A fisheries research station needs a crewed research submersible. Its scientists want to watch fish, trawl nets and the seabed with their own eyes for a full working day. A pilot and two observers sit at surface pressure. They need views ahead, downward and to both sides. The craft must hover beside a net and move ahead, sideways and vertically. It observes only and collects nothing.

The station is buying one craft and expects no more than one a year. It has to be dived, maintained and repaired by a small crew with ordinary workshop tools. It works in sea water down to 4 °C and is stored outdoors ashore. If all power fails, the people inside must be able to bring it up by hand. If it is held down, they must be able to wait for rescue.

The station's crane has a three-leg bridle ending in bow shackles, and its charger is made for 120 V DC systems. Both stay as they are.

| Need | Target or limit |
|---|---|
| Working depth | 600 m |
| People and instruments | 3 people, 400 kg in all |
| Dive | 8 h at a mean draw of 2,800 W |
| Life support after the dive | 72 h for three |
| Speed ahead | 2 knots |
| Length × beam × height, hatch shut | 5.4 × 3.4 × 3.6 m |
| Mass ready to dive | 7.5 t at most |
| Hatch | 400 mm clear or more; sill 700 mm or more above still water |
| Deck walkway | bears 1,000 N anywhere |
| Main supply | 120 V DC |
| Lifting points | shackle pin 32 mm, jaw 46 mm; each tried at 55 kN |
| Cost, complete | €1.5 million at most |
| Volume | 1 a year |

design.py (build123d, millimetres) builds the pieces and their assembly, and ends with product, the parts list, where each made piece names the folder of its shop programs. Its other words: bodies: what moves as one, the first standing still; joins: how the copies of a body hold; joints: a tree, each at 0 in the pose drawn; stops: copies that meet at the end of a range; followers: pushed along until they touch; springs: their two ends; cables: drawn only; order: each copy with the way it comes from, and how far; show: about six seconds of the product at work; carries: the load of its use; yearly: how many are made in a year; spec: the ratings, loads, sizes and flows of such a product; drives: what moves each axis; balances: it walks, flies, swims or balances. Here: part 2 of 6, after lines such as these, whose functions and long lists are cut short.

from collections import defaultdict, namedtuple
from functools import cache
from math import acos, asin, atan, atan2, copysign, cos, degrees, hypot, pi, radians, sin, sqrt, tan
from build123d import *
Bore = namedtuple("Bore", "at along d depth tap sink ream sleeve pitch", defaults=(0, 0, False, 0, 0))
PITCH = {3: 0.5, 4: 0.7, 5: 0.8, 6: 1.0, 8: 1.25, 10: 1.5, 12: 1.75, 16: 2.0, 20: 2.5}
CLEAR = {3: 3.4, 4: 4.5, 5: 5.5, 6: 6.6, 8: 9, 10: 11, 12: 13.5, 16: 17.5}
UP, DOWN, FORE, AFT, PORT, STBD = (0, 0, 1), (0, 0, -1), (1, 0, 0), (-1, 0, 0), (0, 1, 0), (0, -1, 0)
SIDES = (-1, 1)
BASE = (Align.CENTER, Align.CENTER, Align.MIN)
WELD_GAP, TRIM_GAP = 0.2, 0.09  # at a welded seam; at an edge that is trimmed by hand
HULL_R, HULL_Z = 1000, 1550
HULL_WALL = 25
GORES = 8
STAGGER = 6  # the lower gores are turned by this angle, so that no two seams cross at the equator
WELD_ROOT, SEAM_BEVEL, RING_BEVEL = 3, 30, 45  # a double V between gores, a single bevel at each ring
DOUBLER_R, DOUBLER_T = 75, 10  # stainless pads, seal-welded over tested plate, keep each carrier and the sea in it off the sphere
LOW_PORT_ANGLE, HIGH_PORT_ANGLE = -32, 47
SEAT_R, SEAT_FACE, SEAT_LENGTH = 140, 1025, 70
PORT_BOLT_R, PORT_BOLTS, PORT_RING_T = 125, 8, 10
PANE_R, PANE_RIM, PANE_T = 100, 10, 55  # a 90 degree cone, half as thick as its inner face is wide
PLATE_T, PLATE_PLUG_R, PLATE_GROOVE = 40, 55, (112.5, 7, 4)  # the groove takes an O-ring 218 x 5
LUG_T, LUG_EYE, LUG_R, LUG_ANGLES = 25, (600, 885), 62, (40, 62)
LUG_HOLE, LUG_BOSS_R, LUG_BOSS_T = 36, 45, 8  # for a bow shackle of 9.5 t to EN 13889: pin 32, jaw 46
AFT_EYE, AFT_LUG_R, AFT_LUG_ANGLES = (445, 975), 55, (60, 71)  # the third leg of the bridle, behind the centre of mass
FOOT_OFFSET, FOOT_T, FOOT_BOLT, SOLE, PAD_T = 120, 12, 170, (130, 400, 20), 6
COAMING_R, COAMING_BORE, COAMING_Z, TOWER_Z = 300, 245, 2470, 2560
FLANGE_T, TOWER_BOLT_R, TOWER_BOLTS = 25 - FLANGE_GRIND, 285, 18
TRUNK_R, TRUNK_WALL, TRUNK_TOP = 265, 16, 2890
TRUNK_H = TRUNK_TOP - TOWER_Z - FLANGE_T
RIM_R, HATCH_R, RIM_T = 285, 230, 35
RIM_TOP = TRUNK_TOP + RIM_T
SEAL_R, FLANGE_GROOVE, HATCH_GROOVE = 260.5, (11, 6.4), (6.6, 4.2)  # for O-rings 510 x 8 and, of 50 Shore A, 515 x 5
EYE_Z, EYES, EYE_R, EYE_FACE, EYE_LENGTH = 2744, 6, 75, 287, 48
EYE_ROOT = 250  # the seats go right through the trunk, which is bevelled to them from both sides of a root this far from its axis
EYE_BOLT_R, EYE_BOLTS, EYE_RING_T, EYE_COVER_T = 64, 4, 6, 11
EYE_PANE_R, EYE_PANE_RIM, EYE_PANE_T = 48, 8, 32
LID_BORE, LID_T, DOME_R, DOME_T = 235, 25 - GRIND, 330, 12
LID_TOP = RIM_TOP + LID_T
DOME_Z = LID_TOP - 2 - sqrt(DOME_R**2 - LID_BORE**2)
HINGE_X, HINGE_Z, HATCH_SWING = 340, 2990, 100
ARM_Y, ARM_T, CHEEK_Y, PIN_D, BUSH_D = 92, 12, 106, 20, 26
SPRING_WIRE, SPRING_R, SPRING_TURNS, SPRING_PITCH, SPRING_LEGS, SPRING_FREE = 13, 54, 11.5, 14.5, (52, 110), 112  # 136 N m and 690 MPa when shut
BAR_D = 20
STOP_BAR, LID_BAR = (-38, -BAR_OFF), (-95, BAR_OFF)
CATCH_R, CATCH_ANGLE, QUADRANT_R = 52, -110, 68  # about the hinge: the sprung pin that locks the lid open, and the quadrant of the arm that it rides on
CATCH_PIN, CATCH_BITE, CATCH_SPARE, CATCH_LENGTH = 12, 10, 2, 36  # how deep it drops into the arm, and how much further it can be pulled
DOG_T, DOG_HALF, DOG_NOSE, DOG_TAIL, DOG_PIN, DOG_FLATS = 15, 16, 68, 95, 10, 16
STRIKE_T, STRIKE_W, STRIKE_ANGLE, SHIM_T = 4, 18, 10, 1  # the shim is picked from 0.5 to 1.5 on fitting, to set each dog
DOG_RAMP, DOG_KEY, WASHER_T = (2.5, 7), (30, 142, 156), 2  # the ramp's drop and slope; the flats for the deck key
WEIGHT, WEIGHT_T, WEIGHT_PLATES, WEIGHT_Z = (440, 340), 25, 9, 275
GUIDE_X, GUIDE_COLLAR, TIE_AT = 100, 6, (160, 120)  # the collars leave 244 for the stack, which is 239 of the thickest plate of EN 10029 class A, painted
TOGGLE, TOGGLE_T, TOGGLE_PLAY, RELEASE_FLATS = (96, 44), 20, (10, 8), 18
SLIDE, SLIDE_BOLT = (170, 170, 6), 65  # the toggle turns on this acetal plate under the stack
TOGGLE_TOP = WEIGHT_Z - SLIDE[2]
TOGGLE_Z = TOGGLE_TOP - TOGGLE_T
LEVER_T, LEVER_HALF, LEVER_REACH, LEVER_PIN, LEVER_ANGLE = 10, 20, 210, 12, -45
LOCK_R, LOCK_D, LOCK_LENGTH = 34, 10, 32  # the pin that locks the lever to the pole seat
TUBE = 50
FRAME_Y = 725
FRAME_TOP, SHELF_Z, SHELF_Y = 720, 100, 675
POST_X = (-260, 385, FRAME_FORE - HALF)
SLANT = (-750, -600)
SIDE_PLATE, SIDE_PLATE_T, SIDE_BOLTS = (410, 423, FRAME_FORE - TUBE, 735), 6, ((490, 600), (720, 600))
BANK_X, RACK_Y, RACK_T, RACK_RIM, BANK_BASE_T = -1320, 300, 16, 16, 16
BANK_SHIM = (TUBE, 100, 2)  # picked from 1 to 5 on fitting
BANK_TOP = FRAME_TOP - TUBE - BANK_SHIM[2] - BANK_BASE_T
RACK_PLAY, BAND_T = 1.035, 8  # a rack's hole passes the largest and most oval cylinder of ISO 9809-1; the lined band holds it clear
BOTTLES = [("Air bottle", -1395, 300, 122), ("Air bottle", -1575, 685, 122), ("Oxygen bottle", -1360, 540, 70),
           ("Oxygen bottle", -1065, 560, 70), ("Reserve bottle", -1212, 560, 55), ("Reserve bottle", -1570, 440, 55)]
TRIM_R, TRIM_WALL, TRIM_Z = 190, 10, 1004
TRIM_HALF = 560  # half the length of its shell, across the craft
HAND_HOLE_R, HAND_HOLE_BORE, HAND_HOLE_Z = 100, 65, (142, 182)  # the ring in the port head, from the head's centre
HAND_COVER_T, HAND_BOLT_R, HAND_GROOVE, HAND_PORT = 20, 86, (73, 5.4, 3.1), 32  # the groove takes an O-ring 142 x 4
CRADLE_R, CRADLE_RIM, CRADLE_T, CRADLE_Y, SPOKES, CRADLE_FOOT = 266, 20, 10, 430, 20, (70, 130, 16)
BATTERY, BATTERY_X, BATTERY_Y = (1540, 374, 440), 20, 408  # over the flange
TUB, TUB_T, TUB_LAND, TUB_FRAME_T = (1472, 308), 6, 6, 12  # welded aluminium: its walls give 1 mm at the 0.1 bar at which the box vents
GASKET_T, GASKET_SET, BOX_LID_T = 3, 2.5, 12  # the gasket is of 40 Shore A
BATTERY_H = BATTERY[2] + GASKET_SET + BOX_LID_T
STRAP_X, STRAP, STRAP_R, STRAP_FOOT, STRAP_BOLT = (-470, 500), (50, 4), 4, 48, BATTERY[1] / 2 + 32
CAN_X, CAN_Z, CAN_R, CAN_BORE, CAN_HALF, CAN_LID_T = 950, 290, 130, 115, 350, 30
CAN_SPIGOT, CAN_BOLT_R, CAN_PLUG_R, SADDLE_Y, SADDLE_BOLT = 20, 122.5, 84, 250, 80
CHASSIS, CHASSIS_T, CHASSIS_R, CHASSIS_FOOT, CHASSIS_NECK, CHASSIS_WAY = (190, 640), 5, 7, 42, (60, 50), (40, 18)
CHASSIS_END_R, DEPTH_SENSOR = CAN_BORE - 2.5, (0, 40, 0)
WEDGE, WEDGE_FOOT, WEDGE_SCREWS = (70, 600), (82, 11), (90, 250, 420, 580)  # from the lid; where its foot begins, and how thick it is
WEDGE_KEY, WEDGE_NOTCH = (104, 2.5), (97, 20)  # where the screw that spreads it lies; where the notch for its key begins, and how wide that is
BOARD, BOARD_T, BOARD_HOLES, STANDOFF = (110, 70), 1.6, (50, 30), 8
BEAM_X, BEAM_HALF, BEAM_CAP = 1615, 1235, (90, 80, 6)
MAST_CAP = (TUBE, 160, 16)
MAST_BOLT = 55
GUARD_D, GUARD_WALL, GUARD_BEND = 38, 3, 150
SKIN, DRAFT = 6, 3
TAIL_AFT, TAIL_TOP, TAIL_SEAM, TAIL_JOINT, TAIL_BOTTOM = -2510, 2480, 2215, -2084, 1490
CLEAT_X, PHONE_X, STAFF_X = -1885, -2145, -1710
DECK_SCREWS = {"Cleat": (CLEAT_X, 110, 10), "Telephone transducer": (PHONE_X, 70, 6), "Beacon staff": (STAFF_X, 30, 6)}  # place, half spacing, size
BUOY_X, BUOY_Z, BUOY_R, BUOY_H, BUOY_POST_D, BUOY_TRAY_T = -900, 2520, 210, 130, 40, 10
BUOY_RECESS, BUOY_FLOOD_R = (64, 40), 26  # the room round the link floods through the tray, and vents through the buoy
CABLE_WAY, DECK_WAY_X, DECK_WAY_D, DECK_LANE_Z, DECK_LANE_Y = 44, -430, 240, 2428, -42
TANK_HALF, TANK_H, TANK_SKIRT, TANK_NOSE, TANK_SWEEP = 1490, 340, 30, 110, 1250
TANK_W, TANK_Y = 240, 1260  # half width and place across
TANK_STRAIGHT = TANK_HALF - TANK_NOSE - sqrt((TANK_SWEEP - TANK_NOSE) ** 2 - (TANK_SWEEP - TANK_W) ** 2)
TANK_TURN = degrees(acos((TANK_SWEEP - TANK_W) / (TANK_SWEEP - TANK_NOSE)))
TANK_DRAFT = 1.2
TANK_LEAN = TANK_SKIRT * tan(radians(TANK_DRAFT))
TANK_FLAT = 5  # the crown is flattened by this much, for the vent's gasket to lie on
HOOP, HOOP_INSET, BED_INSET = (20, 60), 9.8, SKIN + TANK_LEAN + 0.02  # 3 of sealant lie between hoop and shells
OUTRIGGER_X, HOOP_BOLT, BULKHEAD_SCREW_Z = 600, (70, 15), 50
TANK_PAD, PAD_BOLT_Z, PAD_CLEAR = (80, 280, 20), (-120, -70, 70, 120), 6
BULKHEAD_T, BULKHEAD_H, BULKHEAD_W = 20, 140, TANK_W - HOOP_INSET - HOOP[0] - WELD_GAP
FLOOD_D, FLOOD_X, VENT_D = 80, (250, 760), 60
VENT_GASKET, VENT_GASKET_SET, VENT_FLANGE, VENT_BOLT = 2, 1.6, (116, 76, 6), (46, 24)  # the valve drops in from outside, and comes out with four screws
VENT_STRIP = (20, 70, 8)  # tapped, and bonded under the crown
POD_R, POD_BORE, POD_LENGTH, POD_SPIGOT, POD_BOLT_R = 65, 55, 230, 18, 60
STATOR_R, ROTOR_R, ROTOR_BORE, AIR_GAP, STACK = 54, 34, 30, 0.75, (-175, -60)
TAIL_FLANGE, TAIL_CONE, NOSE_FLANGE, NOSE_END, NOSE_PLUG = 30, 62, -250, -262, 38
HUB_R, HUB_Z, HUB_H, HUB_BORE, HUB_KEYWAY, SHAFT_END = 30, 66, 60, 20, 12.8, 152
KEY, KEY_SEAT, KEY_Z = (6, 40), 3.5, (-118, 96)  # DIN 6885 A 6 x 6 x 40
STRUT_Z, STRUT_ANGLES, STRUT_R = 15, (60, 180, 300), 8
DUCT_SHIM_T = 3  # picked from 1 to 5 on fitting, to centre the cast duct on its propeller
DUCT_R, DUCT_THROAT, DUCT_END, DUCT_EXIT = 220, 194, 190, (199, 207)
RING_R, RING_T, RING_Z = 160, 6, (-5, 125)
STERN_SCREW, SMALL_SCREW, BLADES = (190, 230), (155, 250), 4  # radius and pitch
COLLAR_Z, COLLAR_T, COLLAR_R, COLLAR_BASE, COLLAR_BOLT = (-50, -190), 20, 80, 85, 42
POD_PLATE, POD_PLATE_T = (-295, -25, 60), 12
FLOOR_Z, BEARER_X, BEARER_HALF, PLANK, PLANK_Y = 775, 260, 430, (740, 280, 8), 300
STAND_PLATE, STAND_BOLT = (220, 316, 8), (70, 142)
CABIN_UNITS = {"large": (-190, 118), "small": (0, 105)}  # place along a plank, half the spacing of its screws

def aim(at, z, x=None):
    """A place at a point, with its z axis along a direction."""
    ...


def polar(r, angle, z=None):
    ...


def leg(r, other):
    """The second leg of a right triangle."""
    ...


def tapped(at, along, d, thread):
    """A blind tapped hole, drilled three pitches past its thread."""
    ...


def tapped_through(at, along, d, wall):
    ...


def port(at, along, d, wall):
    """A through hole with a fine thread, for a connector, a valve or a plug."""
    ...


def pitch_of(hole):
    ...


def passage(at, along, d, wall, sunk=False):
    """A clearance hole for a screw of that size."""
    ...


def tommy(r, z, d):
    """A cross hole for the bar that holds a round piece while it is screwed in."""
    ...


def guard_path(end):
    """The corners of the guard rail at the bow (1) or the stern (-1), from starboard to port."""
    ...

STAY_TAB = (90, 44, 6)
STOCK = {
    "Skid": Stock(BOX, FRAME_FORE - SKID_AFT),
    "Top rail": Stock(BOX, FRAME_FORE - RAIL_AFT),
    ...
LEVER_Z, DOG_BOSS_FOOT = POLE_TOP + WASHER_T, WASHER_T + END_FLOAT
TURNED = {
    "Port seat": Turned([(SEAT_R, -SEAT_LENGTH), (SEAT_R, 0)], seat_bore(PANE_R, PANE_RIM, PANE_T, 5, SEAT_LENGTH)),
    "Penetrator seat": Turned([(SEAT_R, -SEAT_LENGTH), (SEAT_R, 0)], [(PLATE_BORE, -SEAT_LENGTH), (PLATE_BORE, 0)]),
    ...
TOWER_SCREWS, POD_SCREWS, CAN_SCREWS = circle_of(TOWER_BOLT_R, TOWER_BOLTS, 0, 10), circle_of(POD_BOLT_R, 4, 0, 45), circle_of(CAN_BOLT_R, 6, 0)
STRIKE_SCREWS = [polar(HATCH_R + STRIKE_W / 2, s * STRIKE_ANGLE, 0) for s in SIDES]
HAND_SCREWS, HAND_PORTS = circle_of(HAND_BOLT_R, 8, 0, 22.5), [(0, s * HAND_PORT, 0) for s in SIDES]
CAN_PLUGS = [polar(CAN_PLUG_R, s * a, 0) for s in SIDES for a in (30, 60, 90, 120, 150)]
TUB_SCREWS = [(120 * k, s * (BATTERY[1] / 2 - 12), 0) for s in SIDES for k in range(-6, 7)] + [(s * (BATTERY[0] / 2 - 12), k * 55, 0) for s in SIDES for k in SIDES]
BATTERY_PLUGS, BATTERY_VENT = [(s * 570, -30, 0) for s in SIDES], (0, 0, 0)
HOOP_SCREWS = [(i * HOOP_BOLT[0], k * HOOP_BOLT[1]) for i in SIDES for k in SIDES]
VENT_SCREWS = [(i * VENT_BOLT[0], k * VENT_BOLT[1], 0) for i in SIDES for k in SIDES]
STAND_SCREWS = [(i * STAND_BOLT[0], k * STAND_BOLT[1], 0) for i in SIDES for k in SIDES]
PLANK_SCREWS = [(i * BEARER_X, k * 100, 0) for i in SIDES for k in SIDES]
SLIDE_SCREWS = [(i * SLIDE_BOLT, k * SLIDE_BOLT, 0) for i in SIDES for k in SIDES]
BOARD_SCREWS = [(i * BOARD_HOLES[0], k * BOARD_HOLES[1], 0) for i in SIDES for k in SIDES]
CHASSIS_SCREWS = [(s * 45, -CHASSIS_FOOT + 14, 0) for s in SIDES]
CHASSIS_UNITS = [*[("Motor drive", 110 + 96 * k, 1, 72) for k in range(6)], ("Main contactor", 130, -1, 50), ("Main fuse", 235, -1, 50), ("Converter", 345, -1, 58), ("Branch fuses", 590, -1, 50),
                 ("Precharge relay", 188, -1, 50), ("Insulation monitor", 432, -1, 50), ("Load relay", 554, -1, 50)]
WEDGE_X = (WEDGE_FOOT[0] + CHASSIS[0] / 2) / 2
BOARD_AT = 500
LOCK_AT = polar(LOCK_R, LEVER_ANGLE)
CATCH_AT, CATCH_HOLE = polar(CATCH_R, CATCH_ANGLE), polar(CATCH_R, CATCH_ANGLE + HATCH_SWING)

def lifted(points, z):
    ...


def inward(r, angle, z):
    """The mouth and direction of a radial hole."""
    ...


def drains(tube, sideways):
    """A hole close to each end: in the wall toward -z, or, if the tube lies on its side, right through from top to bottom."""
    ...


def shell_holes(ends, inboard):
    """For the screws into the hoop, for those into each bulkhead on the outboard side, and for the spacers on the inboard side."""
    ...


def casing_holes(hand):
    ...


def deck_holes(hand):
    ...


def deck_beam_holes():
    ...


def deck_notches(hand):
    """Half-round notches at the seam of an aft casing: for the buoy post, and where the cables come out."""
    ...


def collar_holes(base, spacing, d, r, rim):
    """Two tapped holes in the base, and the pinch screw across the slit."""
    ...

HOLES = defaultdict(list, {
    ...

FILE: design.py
    "Hand hole cover": [hole(p, DOWN, d, HAND_COVER_T) for hole, d, points in ((passage, 8, HAND_SCREWS), (port, 20, HAND_PORTS)) for p in lifted(points, HAND_COVER_T)],
    "Hinge pin": [tommy(15, CHEEK_Y + ARM_T + 4, 4)],
    "Weight guide": [tommy(10, -16, 6)],
    "Bottom weight plate": [tapped(p, UP, 6, 13) for p in SLIDE_SCREWS],
    "Slide plate": [passage(p, UP, 6, SLIDE[2], True) for p in SLIDE_SCREWS],
    "Battery strap": [passage((0, s * STRAP_BOLT, STRAP[1]), DOWN, 10, STRAP[1]) for s in SIDES],
    **{f"{kind} propeller": [Bore((0, 0, HUB_H / 2), DOWN, HUB_BORE, HUB_H + 10, sink=HUB_BORE + 1, ream=True), Bore((0, 0, -HUB_H / 2), UP, HUB_BORE - 2, 5, sink=HUB_BORE + 1)]
       for kind in ("Starboard", "Port", "Small")},
    "Lid arm": [Bore((0, 0, ARM_T), DOWN, BUSH_D, ARM_T + 2, ream=True), Bore((*CATCH_HOLE, ARM_T), DOWN, CATCH_PIN + 1, ARM_T + 2)],
    "Hinge cheek": [Bore((0, 0, ARM_T), DOWN, PIN_D, ARM_T + 2, ream=True)],
    "Catch cheek": [Bore((0, 0, ARM_T), DOWN, PIN_D, ARM_T + 2, ream=True), port((*CATCH_AT, 0), UP, 20, ARM_T)],
    "Release lever": [tapped_through((*polar(LEVER_REACH, LEVER_ANGLE), LEVER_T), DOWN, 10, LEVER_T), Bore((*LOCK_AT, LEVER_T), DOWN, LOCK_D + 0.5, LEVER_T + 1)],
    "Foot sole": [tapped_through((0, s * FOOT_BOLT, SOLE[2]), DOWN, 16, SOLE[2]) for s in SIDES],
    "Mast cap": [tapped_through((0, s * MAST_BOLT, MAST_CAP[2]), DOWN, 12, MAST_CAP[2]) for s in SIDES],
    "Cradle foot": [tapped_through((0, s * 40, CRADLE_FOOT[2]), DOWN, 12, CRADLE_FOOT[2]) for s in SIDES],
    "Bank base": [tapped_through((0, s * SADDLE_Y, BANK_BASE_T), DOWN, 12, BANK_BASE_T) for s in SIDES],
    "Stand plate": [tapped_through(p, DOWN, 6, STAND_PLATE[2]) for p in lifted(STAND_SCREWS, STAND_PLATE[2])],
    "Floor plank": [*[passage(p, DOWN, 6, PLANK[2], True) for p in lifted(PLANK_SCREWS, PLANK[2])],
                    *[tapped_through((x, s * half, PLANK[2]), DOWN, 6, PLANK[2]) for x, half in CABIN_UNITS.values() for s in SIDES]],
    "Battery frame": [passage(p, DOWN, 6, TUB_FRAME_T) for p in lifted(TUB_SCREWS, TUB_FRAME_T)],
    "Battery lid": [hole(p, DOWN, d, BOX_LID_T) for hole, d, points in ((tapped_through, 6, TUB_SCREWS), (port, 20, BATTERY_PLUGS), (port, 12, [BATTERY_VENT])) for p in lifted(points, BOX_LID_T)],
    "Canister tube": [tapped(p, (0, 0, -s), 6, 14) for s in SIDES for p in lifted(CAN_SCREWS, s * CAN_HALF)],
    "Canister end": [*[passage(p, DOWN, 6, CAN_LID_T) for p in lifted(CAN_SCREWS, CAN_LID_T)], port((0, 0, CAN_LID_T), DOWN, 12, CAN_LID_T + CAN_SPIGOT)],
    "Canister lid": [*[passage(p, DOWN, 6, CAN_LID_T) for p in lifted(CAN_SCREWS, CAN_LID_T)], *[port(p, DOWN, 20, CAN_LID_T + CAN_SPIGOT) for p in lifted(CAN_PLUGS, CAN_LID_T)],
                     *[tapped(p, UP, 6, 14) for p in lifted(CHASSIS_SCREWS, -CAN_SPIGOT)], port((*DEPTH_SENSOR[:2], CAN_LID_T), DOWN, 12, CAN_LID_T + CAN_SPIGOT)],
    "Chassis": [*[tapped_through((s * half, 0, -z), PORT, 4, CHASSIS_T) for _, z, _, half in CHASSIS_UNITS for s in SIDES],
                *[tapped_through((s * WEDGE_X, 0, -z), PORT, 4, CHASSIS_T) for z in WEDGE_SCREWS for s in SIDES],
                *[tapped_through((x, 0, y - BOARD_AT), PORT, 3, CHASSIS_T) for x, y, _ in BOARD_SCREWS]],
    "Canister saddle": collar_holes(CAN_Z - SHELF_Z, SADDLE_BOLT, 12, CAN_R, 20),
    "Pod collar": collar_holes(COLLAR_BASE, COLLAR_BOLT, 10, POD_R, COLLAR_R - POD_R),
    "Motor housing": [*[tapped(p, DOWN, 5, 13) for p in POD_SCREWS], *[tapped(p, UP, 5, 13) for p in lifted(POD_SCREWS, -POD_LENGTH)]],
    "Tail cap": [*[passage(p, DOWN, 5, TAIL_FLANGE - 0.9) for p in lifted(POD_SCREWS, TAIL_FLANGE)], *[tapped(*inward(POD_R, a, STRUT_Z), 10, 17) for a in STRUT_ANGLES]],
    "Nose cap": [*[passage(p, UP, 5, -POD_LENGTH - NOSE_FLANGE - 0.9) for p in lifted(POD_SCREWS, NOSE_FLANGE)],
                 *[port((x, 0, NOSE_END), UP, d, POD_SPIGOT - POD_LENGTH - NOSE_END) for x, d in ((-NOSE_PLUG, 20), (NOSE_PLUG, 12))]],
    **{name: [tapped((0, 0, TURNED[name].outer[-1][1]), DOWN, 8, 18), tommy(STRUT_R, TURNED[name].outer[-1][1] - 32, 5)] for name in ("Duct strut", "Ring strut")},
    "Duct": [passage(*inward(DUCT_R, a, STRUT_Z), 8, DUCT_R - DUCT_THROAT + 2) for a in STRUT_ANGLES],
    "Guard ring": [passage(*inward(RING_R + RING_T, a, STRUT_Z), 8, RING_T + 1) for a in STRUT_ANGLES],
    "Tank pad": [passage((0, z, TANK_PAD[2]), DOWN, 10, TANK_PAD[2]) for z in PAD_BOLT_Z],
    "Tank hoop": [tapped_through((OUTRIGGER_X + x, s * (TANK_W - HOOP_INSET), z), (0, -s, 0), 8, HOOP[0]) for s in SIDES for x, z in HOOP_SCREWS],
    "Tank bulkhead": [*[tapped((SKIN + 2 - TANK_W, k * BULKHEAD_SCREW_Z, BULKHEAD_T / 2), FORE, 6, 17) for k in SIDES],
                      *[tapped((BULKHEAD_W, z, BULKHEAD_T / 2), AFT, 10, 27) for z in PAD_BOLT_Z]],
    "Tank top": [*shell_holes(SIDES, 1), Bore((0, 0, TANK_H), DOWN, VENT_D + 1, 14), *[passage(p, DOWN, 6, SKIN) for p in lifted(VENT_SCREWS, TANK_H)]],
    "Vent strip": [tapped_through((0, s * VENT_BOLT[1], VENT_STRIP[2]), DOWN, 6, VENT_STRIP[2]) for s in SIDES],
    **{name: [*shell_holes([1], inboard), *[Bore((x, 0, TANK_H), DOWN, FLOOD_D, 18) for x in FLOOD_X]] for name, inboard in (("Tank bottom", -1), ("Mirrored tank bottom", 1))},
    "Fore casing starboard": casing_holes(1) + deck_holes(1), "Fore casing port": casing_holes(-1) + deck_holes(-1),
    "Aft casing starboard": casing_holes(-1) + deck_holes(-1) + deck_notches(-1), "Aft casing port": casing_holes(1) + deck_holes(1) + deck_notches(1),
    "Deck beam": deck_beam_holes(),
    "Tail top": [*[passage((x + s * half, 0, TAIL_TOP - TAIL_SEAM), DOWN, d, SKIN) for x, half, d in DECK_SCREWS.values() for s in SIDES],
                 *[Bore((x, DECK_LANE_Y, TAIL_TOP - TAIL_SEAM), DOWN, 16, SKIN + 1) for x in (PHONE_X, STAFF_X)]],
    "Buoy shell": [passage((0, 0, BUOY_H), DOWN, 10, SKIN), Bore((BUOY_FLOOD_R, 0, BUOY_H), DOWN, 5, SKIN + 1)],
})
for closed in ("Frame post", "Slant post", "Rake", "Knee", "Mast", "Stay", "Cross tube", "Bow cross tube", "Foot cross tube", "Cradle cross tube", "Chock cross tube", "Battery runner",
               "Bow beam", "Stern beam", "Fore keel", "Aft keel", "Spine", "Bow brace", "Outrigger", "Casing post", "Tail post", "Lift arm", "Hanger", "Lamp post"):
    HOLES[closed] += drains(STOCK[closed], closed in ("Bow brace", "Outrigger"))


# ---- Features that many pieces share
def arc_centre(a, b, r):
    """The centre of the short arc from a to b; it runs anticlockwise if r is positive."""
    chord = hypot(b[0] - a[0], b[1] - a[1])
    off = copysign(sqrt(max(r * r - chord * chord / 4, 0)), r) / chord
    return (a[0] + b[0]) / 2 - (b[1] - a[1]) * off, (a[1] + b[1]) / 2 + (b[0] - a[0]) * off


def region(points):
    """The face inside a run of points; a third number is the radius of the arc that arrives at a point."""
    edges = []
    for a, b in zip(points, [*points[1:], points[0]]):
        if len(b) > 2:
            centre, way = Vector(arc_centre(a, b, b[2])), Vector(b[1] - a[1], a[0] - b[0]).normalized()
            edges.append(Edge.make_three_point_arc(a[:2], centre + way * b[2], b[:2]))
        elif hypot(b[0] - a[0], b[1] - a[1]) > 1e-6:
            edges.append(Edge.make_line(a[:2], b[:2]))
    face = Face(Wire(edges))
    return face if face.normal_at().Z > 0 else -face


def bore(holes):
    """Cuts drilled, tapped and countersunk holes in the part being built."""
    cutters = []
    for h in holes:
        mouth = Plane(h.at, z_dir=h.along)
        cutters.append(Solid.make_cylinder(h.d / 2, h.tap or h.depth, mouth))
        if h.tap:
            cutters.append(Solid.make_cylinder((h.d - pitch_of(h)) / 2, h.depth, mouth))
        if h.sink:
            cutters.append(Solid.make_cone(h.sink / 2, 0.5, h.sink / 2 - 0.5, mouth))
    if cutters:
        add(cutters, mode=Mode.SUBTRACT)


def round_holes(points, d):
    with Locations(*[p[:2] for p in points]):
        Circle(d / 2, mode=Mode.SUBTRACT)


def double_d(d, flats):
    """A hole with two flats, for a shaft end that carries torque."""
    x, y = leg(d / 2 + 0.15, flats / 2 + 0.1), flats / 2 + 0.1
    return region([(-x, -y, d / 2 + 0.15), (x, -y), (x, y, d / 2 + 0.15), (-x, y)])


def flats(across_flats, z0, z1, turn=0):
    with Locations(*[Rot(0, 0, turn + a) * Pos(0, across_flats / 2, z0) for a in (0, 180)]):
        Box(60, 20, z1 - z0, align=(Align.CENTER, Align.MIN, Align.MIN), mode=Mode.SUBTRACT)


def sawn(name):
    section, length, start, end = STOCK[name]
    with BuildPart() as part:
        with BuildSketch(Plane.YZ.offset(-100)):
            if section["type"] == "box":
                RectangleRounded(section["w"], section["h"], section["r"])
                RectangleRounded(section["w"] - 2 * section["wall"], section["h"] - 2 * section["wall"], section["r"] - section["wall"], mode=Mode.SUBTRACT)
            elif section["type"] == "rect":
                Rectangle(section["w"], section["h"])
            else:
                Circle(section["d"] / 2)
                if "wall" in section:
                    Circle(section["d"] / 2 - section["wall"], mode=Mode.SUBTRACT)
        extrude(amount=length + 200)
        split(bisect_by=Plane((0, 0, 0), z_dir=(1, 0, -tan(radians(start)))), keep=Keep.TOP)
        split(bisect_by=Plane((length, 0, 0), z_dir=(1, 0, -tan(radians(end)))), keep=Keep.BOTTOM)
        bore(HOLES[name])
    return part.part


def lathe_section(spec):
    """The closed half section, up the outside and down the inside, with its square outer corners chamfered."""
    z0, z1 = spec.outer[0][1], spec.outer[-1][1]
    inner = list(spec.inner) or [(0, z1)]
    points = [*spec.outer, *reversed(inner), *([(0, z0)] if inner[0][0] == 0 else [])]
    eased = []
    for a, b, c in zip([points[-1], *points], points, [*points[1:], points[0]]):
        u, v = Vector(b[0] - a[0], b[1] - a[1]), Vector(c[0] - b[0], c[1] - b[1])
        if b[0] > 0 and len(b) == len(c) == 2 and u.normalized().cross(v.normalized()).Z > 0.999:
            lead_in = [0.7 * PITCH[d] for d, *_ in spec.threads if b[0] == d / 2 and b[1] in (z0, z1)]
            size = min(max([spec.edge, *lead_in]), 0.4 * u.length, 0.4 * v.length)
            eased += [tuple(Vector(b) - u.normalized() * size)[:2], tuple(Vector(b) + v.normalized() * size)[:2]]
        else:
            eased.append(b)
    return eased


def turn(name):
    """Revolves a piece's section with its grooves, and drills its holes."""
    spec = TURNED[name]
    with BuildSketch(Plane.XZ, mode=Mode.PRIVATE) as section:
        add(region(lathe_section(spec)))
        for z0, z1, r in spec.grooves:
            add(region([(r, z0), (r + 8, z0), (r + 8, z1), (r, z1)]), mode=Mode.SUBTRACT)
        for z0, z1, r in spec.inner_grooves:
            add(region([(r - 4, z0), (r, z0), (r, z1), (r - 4, z1)]), mode=Mode.SUBTRACT)
    revolve(section.sketch)
    bore(HOLES[name])


def turned(name):
    with BuildPart() as part:
        turn(name)
    return part.part


def revolved(points):
    with BuildPart() as part:
        with BuildSketch(Plane.XZ):
            add(region(points))
        revolve()
    return part.part


def sleeve(bore_d, outside_d, z0, z1):
    return revolved([(bore_d / 2, z0), (outside_d / 2, z0), (outside_d / 2, z1), (bore_d / 2, z1)])


def plate(name, size, corner=6, cut=(), cut_d=0):
    """A rectangular plate with rounded corners; cut: the places of holes that are cut with its outline."""
    with BuildPart() as part:
        with BuildSketch():
            RectangleRounded(size[0], size[1], corner)
            if cut:
                round_holes(cut, cut_d)
        extrude(amount=size[2])
        bore(HOLES[name])
    return part.part


def annulus(name, outside, inside, thick, groove=None, groove_in=0):
    """A flat ring; groove_in: the height of the face that takes an O-ring's groove."""
    with BuildPart() as part:
        with BuildSketch():
            Circle(outside)
            Circle(inside, mode=Mode.SUBTRACT)
        extrude(amount=thick)
        if groove:
            with BuildSketch(Plane.XY.offset(groove_in)):
                Circle(SEAL_R + groove[0] / 2)
                Circle(SEAL_R - groove[0] / 2, mode=Mode.SUBTRACT)
            extrude(amount=groove[1], both=True, mode=Mode.SUBTRACT)
        bore(HOLES[name])
    return part.part


def flat_piece(name, points, thick, cut=(), cut_d=0):
    with BuildPart() as part:
        with BuildSketch():
            add(region(points))
            if cut:
                round_holes(cut, cut_d)
        extrude(amount=thick)
        bore(HOLES[name])
    return part.part


# ---- Pressure hull
def seam_grooves():
    """What is ground off both sides of an edge that lies in the plane z = 0, with its plate toward +z."""
    middle, reach = HULL_R - HULL_WALL / 2, HULL_WALL
    spans = [(middle + s * WELD_ROOT / 2, middle + s * (WELD_ROOT / 2 + reach)) for s in SIDES]
    return [revolved([(root, -1), (skin, -1), (skin, reach * tan(radians(SEAM_BEVEL))), (root, 0)]) for root, skin in spans]


def ring_root(r, inside=HULL_R - HULL_WALL):
    """How far from a sphere's centre the bevel begins round a ring of that radius."""
    return leg(inside, r + WELD_GAP) + WELD_ROOT


def ring_opening(r, inside=HULL_R - HULL_WALL):
    """The bevelled hole for a ring about z."""
    edge, root, reach = r + WELD_GAP, ring_root(r, inside), 2 * HULL_WALL
    top = root + reach * tan(radians(RING_BEVEL))
    return revolved([(0, root - reach), (edge, root - reach), (edge, root), (edge + reach, top), (0, top)])


GORE_SPAN = 360 / GORES - degrees(WELD_GAP / HULL_R)


@cache
def gore(pole_r, port_at=None):
    """An eighth of a half sphere about +x, from the equator to the opening at its pole; port_at: azimuth and elevation of its seat."""
    azimuth = port_at[0] if port_at else 0
    with BuildPart() as pressing:
        with BuildSketch(Plane.XZ.rotated((0, 0, -GORE_SPAN / 2 - azimuth))):
            Circle(HULL_R)
            Circle(HULL_R - HULL_WALL, mode=Mode.SUBTRACT)
            with Locations((pole_r - HULL_WALL, TRIM_GAP)):
                Rectangle(HULL_R, HULL_R, align=Align.MIN, mode=Mode.INTERSECT)
        revolve(revolution_arc=GORE_SPAN)
        if port_at:
            add(Rot(0, 90 - port_at[1], 0) * ring_opening(SEAT_R), mode=Mode.SUBTRACT)
    with BuildPart() as part:
        add(pressing.part, rotation=(0, 0, azimuth))
        add(Rot(0, 0, 180) * ring_opening(pole_r), mode=Mode.SUBTRACT)
        for edge in (*[aim((0, 0, 0), polar(1, s * (GORE_SPAN / 2 - 90), 0), DOWN) for s in SIDES], Pos(0, 0, TRIM_GAP) * Rot(0, 0, 180)):
            for groove in seam_grooves():
                add(edge * groove, mode=Mode.SUBTRACT)
    return part.part


def make_lower_gore():
    return gore(SEAT_R, (STAGGER, -LOW_PORT_ANGLE))


def make_quarter_gore():
    return gore(COAMING_R, (0, HIGH_PORT_ANGLE))


def make_deck_gore():
    return gore(COAMING_R)


def make_side_gore():
    return gore(COAMING_R)


def make_hull_doubler():
    inner, outer = HULL_R + 0.05, HULL_R + DOUBLER_T
    return revolved([(DOUBLER_R, leg(inner, DOUBLER_R), -inner), (DOUBLER_R, leg(outer, DOUBLER_R)), (0, outer, outer), (0, inner)])


def lug(name, eye, eye_r, angles, toe, flanks):
    """It stands on the sphere between two angles; toe is the height of its lower end, and flanks the angles at which its round head begins and ends."""
    r = HULL_R + WELD_GAP
    low, high = (polar(r, a) for a in angles)
    outer, inner = (Vector(eye) + Vector(polar(eye_r, a)) for a in flanks)
    return flat_piece(name, [(*low, -r), polar(r + toe, angles[0]), (outer.X, outer.Y), (inner.X, inner.Y, eye_r), high], LUG_T, [eye], LUG_HOLE)


def make_lifting_lug():
    return lug("Lifting lug", LUG_EYE, LUG_R, LUG_ANGLES, 25, (25, 120))


def make_aft_lug():
    return lug("Aft lug", AFT_EYE, AFT_LUG_R, AFT_LUG_ANGLES, 15, (5, 135))


def make_lug_boss():
    return annulus("Lug boss", LUG_BOSS_R, LUG_HOLE / 2, LUG_BOSS_T)


def make_foot_web():
    r, floor = leg(HULL_R, FOOT_OFFSET - FOOT_T / 2) + WELD_GAP, FRAME_TOP + PAD_T + SOLE[2] - HULL_Z
    inner, outer = FRAME_Y - SOLE[0] / 2 + 8, FRAME_Y + SOLE[0] / 2 - 8
    return flat_piece("Foot web", [(inner, floor), (outer, floor), (745, -leg(r, 745)), (620, -leg(r, 620), -r)], FOOT_T)


def make_foot_sole():
    return plate("Foot sole", SOLE, 12)


def make_hull_pad():
    return plate("Hull pad", (TUBE, SOLE[1], PAD_T), 6, [(0, s * FOOT_BOLT) for s in SIDES], CLEAR[16])

def make_mast_pad():
    return plate("Mast pad", (*MAST_CAP[:2], PAD_T), 6, [(0, s * MAST_BOLT) for s in SIDES], CLEAR[12])


def make_port_ring():
    return annulus("Port ring", SEAT_R, PANE_R - 12, PORT_RING_T)


def grooved_plate(name, groove):
    """A turned plate with an O-ring's groove in its underside: mean radius, width and depth."""
    with BuildPart() as part:
        turn(name)
        add(sleeve(2 * groove[0] - groove[1], 2 * groove[0] + groove[1], 0, groove[2]), mode=Mode.SUBTRACT)
    return part.part


def make_penetrator_plate():
    return grooved_plate("Penetrator plate", PLATE_GROOVE)


def make_lower_penetrator_plate():
    return make_penetrator_plate()


def make_lower_port_seat():
    return make_port_seat()


def make_lower_penetrator_seat():
    return make_penetrator_seat()


# ---- Tower and hatch
def make_coaming():
    return annulus("Coaming", COAMING_R, COAMING_BORE, TOWER_Z - COAMING_Z)


def make_tower_flange():
    return annulus("Tower flange", COAMING_R, COAMING_BORE, FLANGE_T, FLANGE_GROOVE)


def make_tower_trunk():
    """Both ends, and the holes for the seats, are bevelled from inside and outside."""
    inner, land, rise = TRUNK_R - TRUNK_WALL, (TRUNK_WALL - WELD_ROOT) / 2, tan(radians(RING_BEVEL))
    end = [(inner, land * rise), (inner + land, 0), (TRUNK_R - land, 0), (TRUNK_R, land * rise)]
    edge, reach = EYE_R + WELD_GAP, 1.5 * TRUNK_WALL
    groove = [(0, reach * rise), (edge + reach, reach * rise)]
    opening = revolved([*groove, (edge, 0), *[(r, -z) for r, z in reversed(groove)]])
    with BuildPart() as part:
        with BuildSketch(Plane.XZ):
            add(region([*end, *[(r, TRUNK_H - z) for r, z in reversed(end)]]))
        revolve()
        for hole in HOLES["Tower trunk"]:
            add(aim(Vector(0, 0, hole.at[2]) - Vector(hole.along) * EYE_ROOT, hole.along, UP) * opening, mode=Mode.SUBTRACT)
    return part.part


def make_tower_rim():
    return annulus("Tower rim", RIM_R, HATCH_R, RIM_T, HATCH_GROOVE, RIM_T)


def make_tower_ring():
    return annulus("Tower ring", EYE_R, EYE_PANE_R - 8, EYE_RING_T)


def make_lid_ring():
    return annulus("Lid ring", RIM_R, LID_BORE, LID_T)


def make_lid_dome():
    edge, inner = LID_BORE - WELD_GAP, DOME_R - DOME_T
    with BuildPart() as part:
        with BuildSketch(Plane.XZ):
            add(region([(edge, leg(inner, edge), -inner), (edge, leg(DOME_R, edge)), (0, DOME_R, DOME_R), (0, inner)]))
        revolve()
        root, drop = leg(DOME_R, edge) - WELD_ROOT, 2 * DOME_T * tan(radians(RING_BEVEL))
        add(revolved([(edge + 1, root), (edge, root), (edge - 2 * DOME_T, root - drop), (edge + 1, root - drop)]), mode=Mode.SUBTRACT)
        bore(HOLES["Lid dome"])
    return part.part


def make_lid_arm():
    """About the hinge pin. When the lid stands open its heel meets the stop bar, and the hole in its quadrant the catch."""
    r, ring = leg(DOME_R, ARM_Y) + WELD_GAP, LID_TOP - HINGE_Z
    on_dome = lambda x: (x - HINGE_X, DOME_Z + leg(r, x) - HINGE_Z)
    heel = STOP_BAR[0] * sin(radians(HATCH_SWING)) + STOP_BAR[1] * cos(radians(HATCH_SWING)) + BAR_D / 2
    return flat_piece("Lid arm", [(*on_dome(-10), r), (-322, 95), (-250, 125, -110), (-10, 34, -420), (86, -2), (86, heel), (leg(QUADRANT_R, heel), heel),
                                  (*polar(QUADRANT_R, CATCH_ANGLE - 15), -QUADRANT_R), (-66, ring), (leg(r, LID_TOP - DOME_Z) - HINGE_X, ring)], ARM_T)


def cheek(name):
    trunk, rim = (leg(r, CHEEK_Y) + 0.05 - HINGE_X for r in (TRUNK_R, RIM_R))
    step, top = TRUNK_TOP - HINGE_Z - 0.05, RIM_TOP - HINGE_Z - 1
    return flat_piece(name, [(trunk, -160), (-70, -160), polar(36, -30), (*polar(36, 135), 36), (rim, top), (rim, step), (trunk, step)], ARM_T)


def make_hinge_cheek():
    return cheek("Hinge cheek")


def make_catch_cheek():
    return cheek("Catch cheek")


def make_hatch_spring():
    """A torsion spring, its coils drawn as a plain ring; both legs point to -x."""
    half = SPRING_TURNS * SPRING_PITCH / 2
    with BuildPart() as part:
        Cylinder(SPRING_R + SPRING_WIRE / 2, 2 * half + SPRING_WIRE)
        Cylinder(SPRING_R - SPRING_WIRE / 2, 2 * half + SPRING_WIRE, mode=Mode.SUBTRACT)
        for s, length in zip(SIDES, SPRING_LEGS):
            with Locations(aim((0, s * SPRING_R, s * half), AFT)):
                Cylinder(SPRING_WIRE / 2 - 0.01, length, align=BASE)
    return part.part


def make_dog_shaft():
    with BuildPart() as part:
        turn("Dog shaft")
        flats(DOG_FLATS, -DOG_T, 0)
        flats(*DOG_KEY)
    return part.part


def strike_outline():
    near, far, half = HATCH_R, HATCH_R + STRIKE_W, STRIKE_ANGLE + 2.5
    return [(*polar(near, -half), -near), polar(far, -half), (*polar(far, half), far), polar(near, half)]


def make_strike_plate():
    return flat_piece("Strike plate", strike_outline(), STRIKE_T)


def make_strike_shim():
    return flat_piece("Strike shim", strike_outline(), SHIM_T, STRIKE_SCREWS, CLEAR[5])


def make_dog_washer():
    return annulus("Dog washer", 20, 12.15, WASHER_T)


def make_dog():
    with BuildPart() as part:
        with BuildSketch():
            with Locations(((DOG_NOSE - DOG_TAIL) / 2, 0)):
                RectangleRounded(DOG_NOSE + DOG_TAIL, 2 * DOG_HALF, 4)
            add(double_d(20, DOG_FLATS), mode=Mode.SUBTRACT)
        extrude(amount=DOG_T)
        with BuildSketch(Plane.YZ):  # the ramp that draws the lid down
            Polygon((-DOG_HALF, DOG_T - DOG_RAMP[0]), (DOG_RAMP[0] / tan(radians(DOG_RAMP[1])) - DOG_HALF, DOG_T), (-DOG_HALF, DOG_T), align=None)
        extrude(amount=DOG_TAIL, both=True, mode=Mode.SUBTRACT)
    return part.part


# ---- Drop weight
def make_release_shaft():
    with BuildPart() as part:
        turn("Release shaft")
        flats(RELEASE_FLATS, TOGGLE_Z, TOGGLE_TOP)
        flats(RELEASE_FLATS, LEVER_Z, LEVER_Z + LEVER_T)
    return part.part


def make_release_washer():
    return annulus("Release washer", 23, 15.15, WASHER_T)


def make_release_toggle():
    with BuildPart() as part:
        with BuildSketch():
            RectangleRounded(*TOGGLE, 8)
            add(double_d(24, RELEASE_FLATS), mode=Mode.SUBTRACT)
        extrude(amount=TOGGLE_T)
    return part.part


def make_release_lever():
    with BuildPart() as part:
        with BuildSketch():
            with Locations(polar((LEVER_REACH - 30) / 2, LEVER_ANGLE)):
                SlotCenterToCenter(LEVER_REACH + 30, 2 * LEVER_HALF, rotation=LEVER_ANGLE)
            add(double_d(24, RELEASE_FLATS), mode=Mode.SUBTRACT)
        extrude(amount=LEVER_T)
        bore(HOLES["Release lever"])
    return part.part


def slotted_plate(name, size, corner, holes=()):
    """A layer of the drop weight, with the slot that the toggle passes once it is turned."""
    with BuildPart() as part:
        with BuildSketch():
            RectangleRounded(size[0], size[1], corner)
            RectangleRounded(TOGGLE[1] + TOGGLE_PLAY[1], TOGGLE[0] + TOGGLE_PLAY[0], 8, mode=Mode.SUBTRACT)
            for points, d in holes:
                round_holes(points, d)
        extrude(amount=size[2])
        bore(HOLES[name])
    return part.part


WEIGHT_TIES = [(s * TIE_AT[0], s * TIE_AT[1]) for s in SIDES]
WEIGHT_HOLES = (([(s * GUIDE_X, 0) for s in SIDES], 24), (WEIGHT_TIES, 18))


def make_weight_plate():
    return slotted_plate("Weight plate", (*WEIGHT, WEIGHT_T), 20, WEIGHT_HOLES)


def make_bottom_weight_plate():
    return slotted_plate("Bottom weight plate", (*WEIGHT, WEIGHT_T), 20, WEIGHT_HOLES)


def make_slide_plate():
    return slotted_plate("Slide plate", SLIDE, 12)


# ---- Frame and carriers
def make_side_plate():
    x0, z0, x1, z1 = SIDE_PLATE
    return flat_piece("Side plate", [(x0 - 30, z0), (x1 + 30, z0), (x1 + 30, z1), (x0 + 20, z1), (x0 - 30, z1 - 50)], SIDE_PLATE_T, SIDE_BOLTS, CLEAR[12])


def make_skid_plate():
    return flat_piece("Skid plate", [(SLANT[0] - 5, 22), (POST_X[0] + 5, 22), (POST_X[0] + 5, 130), (SLANT[0] + 20, 130)], SIDE_PLATE_T)


def make_mast_cap():
    return plate("Mast cap", MAST_CAP)


def make_stay_tab():
    return plate("Stay tab", STAY_TAB, 8, [(-25, 0)], CLEAR[8] + 2)


def make_beam_cap():
    return plate("Beam cap", BEAM_CAP, 10)


def make_tank_pad():
    return plate("Tank pad", TANK_PAD)


def make_pod_plate():
    z0, z1, half = POD_PLATE
    return plate("Pod plate", (z1 - z0, 2 * half, POD_PLATE_T), 8, [(z - (z0 + z1) / 2, s * COLLAR_BOLT) for z in COLLAR_Z for s in SIDES], CLEAR[10] + 1)


def guard(end):
    corners = guard_path(end)
    with BuildPart() as part:
        with BuildLine() as path:
            FilletPolyline(*corners, radius=GUARD_BEND)
        with BuildSketch(Plane(corners[0], z_dir=corners[1] - corners[0])):
            Circle(GUARD_D / 2)
            Circle(GUARD_D / 2 - GUARD_WALL, mode=Mode.SUBTRACT)
        sweep(path=path.wire())
    return part.part


def make_bow_guard():
    return guard(1)


def make_stern_guard():
    return guard(-1)


# ---- Bottle bank, trim tank, batteries, canister
def make_bank_base():
    return plate("Bank base", (130, 2 * RACK_Y + 60, BANK_BASE_T))


def make_bank_shim():
    return plate("Bank shim", BANK_SHIM, 6, [(0, 0)], CLEAR[12] + 2)


def make_bottle_rack():
    with BuildPart() as part:
        with BuildSketch():
            for _, x, z, r in BOTTLES:
                with Locations((x, z)):
                    Circle(round(r * RACK_PLAY) + RACK_RIM)
            for a, b in ((0, 2), (0, 5), (5, 1), (1, 2), (2, 4), (4, 3)):
                u, v = Vector(BOTTLES[a][1:3]), Vector(BOTTLES[b][1:3])
                with Locations((u + v) / 2):
                    Rectangle((v - u).length, 56, rotation=degrees(atan2((v - u).Y, (v - u).X)))
            with Locations((BANK_X - 5, SHELF_Z + BANK_BASE_T)):
                Rectangle(100, 130, align=(Align.CENTER, Align.MIN))
            with Locations((BANK_X, BANK_TOP)):
                Rectangle(70, 90, align=(Align.CENTER, Align.MAX))
            for _, x, z, r in BOTTLES:
                round_holes([(x, z)], round(2 * r * RACK_PLAY))
        extrude(amount=RACK_T)
    return part.part


def make_trim_shell():
    """Its ends are bevelled for the welds to the heads."""
    inner, rise = TRIM_R - TRIM_WALL, (TRIM_WALL - WELD_ROOT) * tan(radians(RING_BEVEL))
    end = [(inner, TRIM_HALF), (inner + WELD_ROOT, TRIM_HALF), (TRIM_R, TRIM_HALF - rise)]
    with BuildPart() as part:
        with BuildSketch(Plane.XZ):
            add(region([*end, *[(r, -z) for r, z in reversed(end)]]))
        revolve()
        bore(HOLES["Trim shell"])
    return part.part


def make_trim_head():
    inner = TRIM_R - TRIM_WALL
    return revolved([(inner, 0, -inner), (TRIM_R, 0), (20, leg(TRIM_R, 20), TRIM_R), (20, leg(inner, 20))])


def make_hand_hole_head():
    with BuildPart() as part:
        add(make_trim_head())
        add(ring_opening(HAND_HOLE_R, TRIM_R - TRIM_WALL), mode=Mode.SUBTRACT)
    return part.part


def make_hand_hole_cover():
    return grooved_plate("Hand hole cover", HAND_GROOVE)


def make_trim_cradle():
    near, far, half = TRIM_R + 14, CRADLE_R - CRADLE_RIM, 180 / SPOKES - 4
    with BuildPart() as part:
        with BuildSketch():
            Circle(CRADLE_R)
            with Locations((0, FRAME_TOP + CRADLE_FOOT[2] - TRIM_Z)):
                Rectangle(CRADLE_FOOT[0] - 16, 14, align=(Align.CENTER, Align.MIN))
            Circle(TRIM_R + WELD_GAP, mode=Mode.SUBTRACT)
            with PolarLocations(0, SPOKES, 180 / SPOKES):
                add(region([(*polar(near, -half), -near), polar(far, -half), (*polar(far, half), far), polar(near, half)]), mode=Mode.SUBTRACT)
        extrude(amount=CRADLE_T)
    return part.part


def make_cradle_foot():
    return plate("Cradle foot", CRADLE_FOOT)


def make_tub_floor():
    return plate("Tub floor", (TUB[0] + 2 * TUB_LAND, TUB[1] + 2 * TUB_LAND, TUB_T), 3)


def tub_wall(name, length):
    half, height = length / 2, BATTERY[2] - TUB_T
    return flat_piece(name, [(-half, 0), (half, 0), (half, height), (-half, height)], TUB_T)


def make_tub_side():
    return tub_wall("Tub side", TUB[0])


def make_tub_end():
    return tub_wall("Tub end", TUB[1] - 2 * TUB_T)


def make_battery_gasket():
    with BuildPart() as part:
        with BuildSketch():
            RectangleRounded(BATTERY[0], BATTERY[1], 6)
            RectangleRounded(*TUB, 6, mode=Mode.SUBTRACT)
            round_holes(TUB_SCREWS, CLEAR[6])
        extrude(amount=GASKET_T)
    return part.part


def make_battery_frame():
    """The tub's flange, welded round the top of its walls."""
    with BuildPart() as part:
        with BuildSketch():
            RectangleRounded(BATTERY[0], BATTERY[1], 6)
            Rectangle(TUB[0] + 2 * TRIM_GAP, TUB[1] + 2 * TRIM_GAP, mode=Mode.SUBTRACT)
        extrude(amount=TUB_FRAME_T)
        bore(HOLES["Battery frame"])
    return part.part


def make_battery_lid():
    return plate("Battery lid", (BATTERY[0], BATTERY[1], BOX_LID_T))


def hat(half, height, foot, thick, r):
    """The section of a hat-shaped bracket: inside half width and height, and how far its feet reach."""
    R, toe = r + thick, half + thick + foot
    right = [(half + R, 0, R), (toe, 0), (toe, thick), (half + R, thick), (half + thick, R, -r), (half + thick, height - r), (half - r, height + thick, R)]
    left = [(r - half, height + thick), (-half - thick, height - r, R), (-half - thick, R), (-half - R, thick, -r), (-toe, thick), (-toe, 0), (-half - R, 0), (-half, R, R)]
    return region([*right, *left, (-half, height - r), (r - half, height, -r), (half - r, height), (half, height - r, -r), (half, R)])


def make_battery_strap():
    with BuildPart() as part:
        with BuildSketch(Plane.YZ):
            add(hat(BATTERY[1] / 2 + STRAP_R, BATTERY_H, STRAP_FOOT - STRAP_R, STRAP[1], STRAP_R))
        extrude(amount=STRAP[0] / 2, both=True)
        bore(HOLES["Battery strap"])
    return part.part


def collar(name, r, rim, base, half):
    """A slit collar with a flat base toward +x and the ears of its pinch screw toward -x."""
    with BuildPart() as part:
        with BuildSketch():
            Circle(r + rim)
            Rectangle(base, 2 * half, align=(Align.MIN, Align.CENTER))
            Rectangle(r + rim + 18, 40, align=(Align.MAX, Align.CENTER))
            Circle(r, mode=Mode.SUBTRACT)
            Rectangle(r + rim + 18, 4, align=(Align.MAX, Align.CENTER), mode=Mode.SUBTRACT)
        extrude(amount=COLLAR_T)
        bore(HOLES[name])
    return part.part


def make_canister_saddle():
    return collar("Canister saddle", CAN_R, 20, CAN_Z - SHELF_Z, SADDLE_BOLT + 20)


def make_chassis():
    """It hangs from the lid by its foot at z = 0."""
    t, r = CHASSIS_T, CHASSIS_R
    with BuildPart() as part:
        with BuildSketch(Plane.YZ):
            add(region([(0, -CHASSIS[1]), (t, -CHASSIS[1]), (t, -r - t), (-r, 0, r + t), (-CHASSIS_FOOT, 0), (-CHASSIS_FOOT, -t), (-r, -t), (0, -r - t, -r)]))
        extrude(amount=CHASSIS[0] / 2, both=True)
        with Locations(*[(s * (CHASSIS_NECK[0] + 50), 0, 0) for s in SIDES]):
            Box(100, 100, 2 * CHASSIS_NECK[1], mode=Mode.SUBTRACT)
        with Locations(*CHASSIS_SCREWS):
            Cylinder(CLEAR[6] / 2, 20, mode=Mode.SUBTRACT)
        with Locations(aim((0, 0, -CHASSIS_WAY[0]), PORT)):
            Cylinder(CHASSIS_WAY[1], 20, mode=Mode.SUBTRACT)  # cable way
        bore(HOLES["Chassis"])
    return part.part


def make_chassis_end():
    """It carries the free end of the chassis in the canister's bore; a long key reaches the screws of the wedge locks through its two notches."""
    with BuildPart() as part:
        with BuildSketch():
            Circle(CHASSIS_END_R)
            round_holes([(0, s * 60) for s in SIDES], 70)
            with Locations(*[(s * (WEDGE_NOTCH[0] + 20), WEDGE_KEY[1]) for s in SIDES]):
                RectangleRounded(40, WEDGE_NOTCH[1], 4, mode=Mode.SUBTRACT)
        extrude(amount=CHASSIS_T)
    return part.part


def make_safety_board():
    return plate("Safety board", (*BOARD, BOARD_T), 3, BOARD_SCREWS, 3.2)


# ---- Thrusters
def make_pod_collar():
    return collar("Pod collar", POD_R, COLLAR_R - POD_R, COLLAR_BASE, COLLAR_BOLT + 14)


def make_propeller_shaft():
    with BuildPart() as part:
        turn("Propeller shaft")
        for z, r in zip(KEY_Z, (ROTOR_BORE / 2, HUB_BORE / 2)):
            with BuildSketch(Plane.YZ.offset(r - KEY_SEAT)):
                with Locations((0, z)):
                    SlotOverall(KEY[1], KEY[0], rotation=90)
            extrude(amount=KEY[0], mode=Mode.SUBTRACT)
    return part.part


def blade_rows(radius, pitch, hand):
    """Stations of a blade along +x: the radius, half its width and rise from edge to edge, and half its thickness along z."""
    rows = []
    for share, chord, thick in ((0, 0.28, 12), (0.25, 0.42, 9), (0.5, 0.56, 7), (0.75, 0.68, 5), (1, 0.74, 4)):
        r = 22 + share * (radius - 20)
        angle = atan(pitch / (2 * pi * max(r, HUB_R)))
        rows.append((r, chord * radius / 2 * cos(angle), hand * chord * radius / 2 * sin(angle), thick / 2 / cos(angle)))
    return rows


@cache
def propeller_casting(radius, pitch, hand):
    """Hub and blades about the hub's middle."""
    sections = []
    for r, y, z, t in blade_rows(radius, pitch, hand):
        edge = 1.3
        sections.append(Wire([Edge.make_three_point_arc((r, -y, edge - z), (r, 0, t), (r, y, z + edge)), Edge.make_line((r, y, z + edge), (r, y, z - edge)),
                              Edge.make_three_point_arc((r, y, z - edge), (r, 0, -t), (r, -y, -z - edge)), Edge.make_line((r, -y, -z - edge), (r, -y, edge - z))]))
    blade = Solid.make_loft(sections)  # its root is filleted by hand in the wax
    with BuildPart() as part:
        Cylinder(HUB_R, HUB_H, rotation=(0, 0, 180 / BLADES))
        with PolarLocations(0, BLADES):
            add(blade)
        Cylinder(radius, 3 * HUB_H, rotation=(0, 0, 180 / BLADES), mode=Mode.INTERSECT)
    return part.part


def propeller(name, radius, pitch, hand):
    with BuildPart() as part:
        add(propeller_casting(radius, pitch, hand))
        bore(HOLES[name])
        Box(HUB_KEYWAY, KEY[0], HUB_H, align=(Align.MIN, Align.CENTER, Align.CENTER), mode=Mode.SUBTRACT)
    return part.part


def make_starboard_propeller():
    return propeller("Starboard propeller", *STERN_SCREW, 1)


def make_port_propeller():
    return propeller("Port propeller", *STERN_SCREW, -1)


def make_small_propeller():
    return propeller("Small propeller", *SMALL_SCREW, 1)


def duct_section():
    nose = (DUCT_R - DUCT_THROAT) / 2
    return [(DUCT_THROAT, STRUT_Z), (DUCT_R, STRUT_Z, nose + 0.1), (DUCT_EXIT[1], DUCT_END), (DUCT_EXIT[0], DUCT_END)]


def make_duct():
    with BuildPart() as part:
        with BuildSketch(Plane.XZ):
            add(region(duct_section()))
        revolve()
        bore(HOLES["Duct"])
    return part.part


def make_duct_shim():
    return annulus("Duct shim", STRUT_R, CLEAR[8] / 2, DUCT_SHIM_T)


def make_guard_ring():
    with BuildPart() as part:
        add(sleeve(2 * RING_R, 2 * (RING_R + RING_T), *RING_Z))
        bore(HOLES["Guard ring"])
    return part.part


# ---- Side tanks
def tank_line(inset):
    """The tank's outline from its middle to its nose, on the port side."""
    sweep_r, nose_r = TANK_SWEEP - inset, TANK_NOSE - inset
    x, y = polar(nose_r, 90 - TANK_TURN)
    return (TANK_STRAIGHT, TANK_W - inset), (TANK_HALF - TANK_NOSE + x, y), (TANK_HALF - inset, 0), sweep_r, nose_r


def tank_plan(inset, whole=True):
    """The tank seen from above, or its port half."""
    (xa, ya), (xb, yb), (xc, _), sweep_r, nose_r = tank_line(inset)
    port = [(xb, yb, nose_r), (xa, ya, sweep_r), (-xa, ya), (-xb, yb, sweep_r), (-xc, 0, nose_r)]
    return region([*port, *([(-xb, -yb, nose_r), (-xa, -ya, sweep_r), (xa, -ya), (xb, -yb, sweep_r), (xc, 0, nose_r)] if whole else [(xc, 0)])])


@cache
def tank_body(inset, below=0):
    """Half a tank: an oval dome with a narrow flat crown, on a short drafted skirt."""
    wide, high = TANK_W - inset - TANK_LEAN, TANK_H + TANK_FLAT - TANK_SKIRT - inset
    with BuildPart() as round_nose:
        revolve(tank_plan(inset + TANK_LEAN, False), Axis.X, 180)
        split(bisect_by=Plane.YZ.offset(TANK_STRAIGHT), keep=Keep.TOP)
    nose = round_nose.part.transform_geometry(Matrix([[1, 0, 0, 0], [0, 1, 0, 0], [0, 0, high / wide, TANK_SKIRT]]))
    with BuildPart() as part:
        with BuildSketch(Plane.YZ):
            with Locations((0, TANK_SKIRT)):
                Ellipse(high, wide, rotation=90)
                Rectangle(2 * TANK_W, TANK_H, align=(Align.CENTER, Align.MIN), mode=Mode.INTERSECT)
        extrude(amount=TANK_STRAIGHT, both=True)
        add([nose, Rot(0, 0, 180) * nose])
        with BuildSketch(Plane.XY.offset(-below)):
            add(tank_plan(inset - below * tan(radians(TANK_DRAFT))))
        extrude(amount=TANK_SKIRT + below, taper=TANK_DRAFT)
        split(bisect_by=Plane.XY.offset(TANK_H - inset), keep=Keep.BOTTOM)
    return part.part


def tank_shell(name, start):
    with BuildPart() as part:
        add(tank_body(0))
        add(tank_body(SKIN, 5), mode=Mode.SUBTRACT)
        bore(HOLES[name])
        if start is not None:
            split(bisect_by=Plane.YZ.offset(start), keep=Keep.TOP)
    return part.part


def make_tank_top():
    return tank_shell("Tank top", None)


def make_tank_bottom():
    return tank_shell("Tank bottom", TRIM_GAP)


def make_mirrored_tank_bottom():
    with BuildPart() as part:
        add(make_tank_bottom())
        mirror(about=Plane.XZ, mode=Mode.REPLACE)
    return part.part


def make_tank_hoop():
    """Half of the flat bar that joins the shells from inside, and brings their lift to the outriggers."""
    with BuildPart() as part:
        with BuildSketch():
            add(tank_plan(HOOP_INSET))
            add(tank_plan(HOOP_INSET + HOOP[0]), mode=Mode.SUBTRACT)
        extrude(amount=HOOP[1] / 2, both=True)
        split(bisect_by=Plane.YZ, keep=Keep.TOP)
        bore(HOLES["Tank hoop"])
    return part.part


def make_tank_bulkhead():
    """Its straight edge toward +x takes the spacers of the pad; its two ears toward -x take screws through the skin."""
    skin, notch = TANK_W - SKIN - 2, HOOP[1] / 2 + WELD_GAP
    half = [(BULKHEAD_W, BULKHEAD_H), (40 - skin, BULKHEAD_H), (-skin, BULKHEAD_SCREW_Z + 10), (-skin, notch), (-BULKHEAD_W, notch)]
    with BuildPart() as part:
        with BuildSketch():
            Polygon(*half, *[(x, -y) for x, y in reversed(half)], align=None)
            SlotOverall(320, 190, mode=Mode.SUBTRACT)
        extrude(amount=BULKHEAD_T)
        bore(HOLES["Tank bulkhead"])
    return part.part


def make_vent_strip():
    return plate("Vent strip", VENT_STRIP, 3)
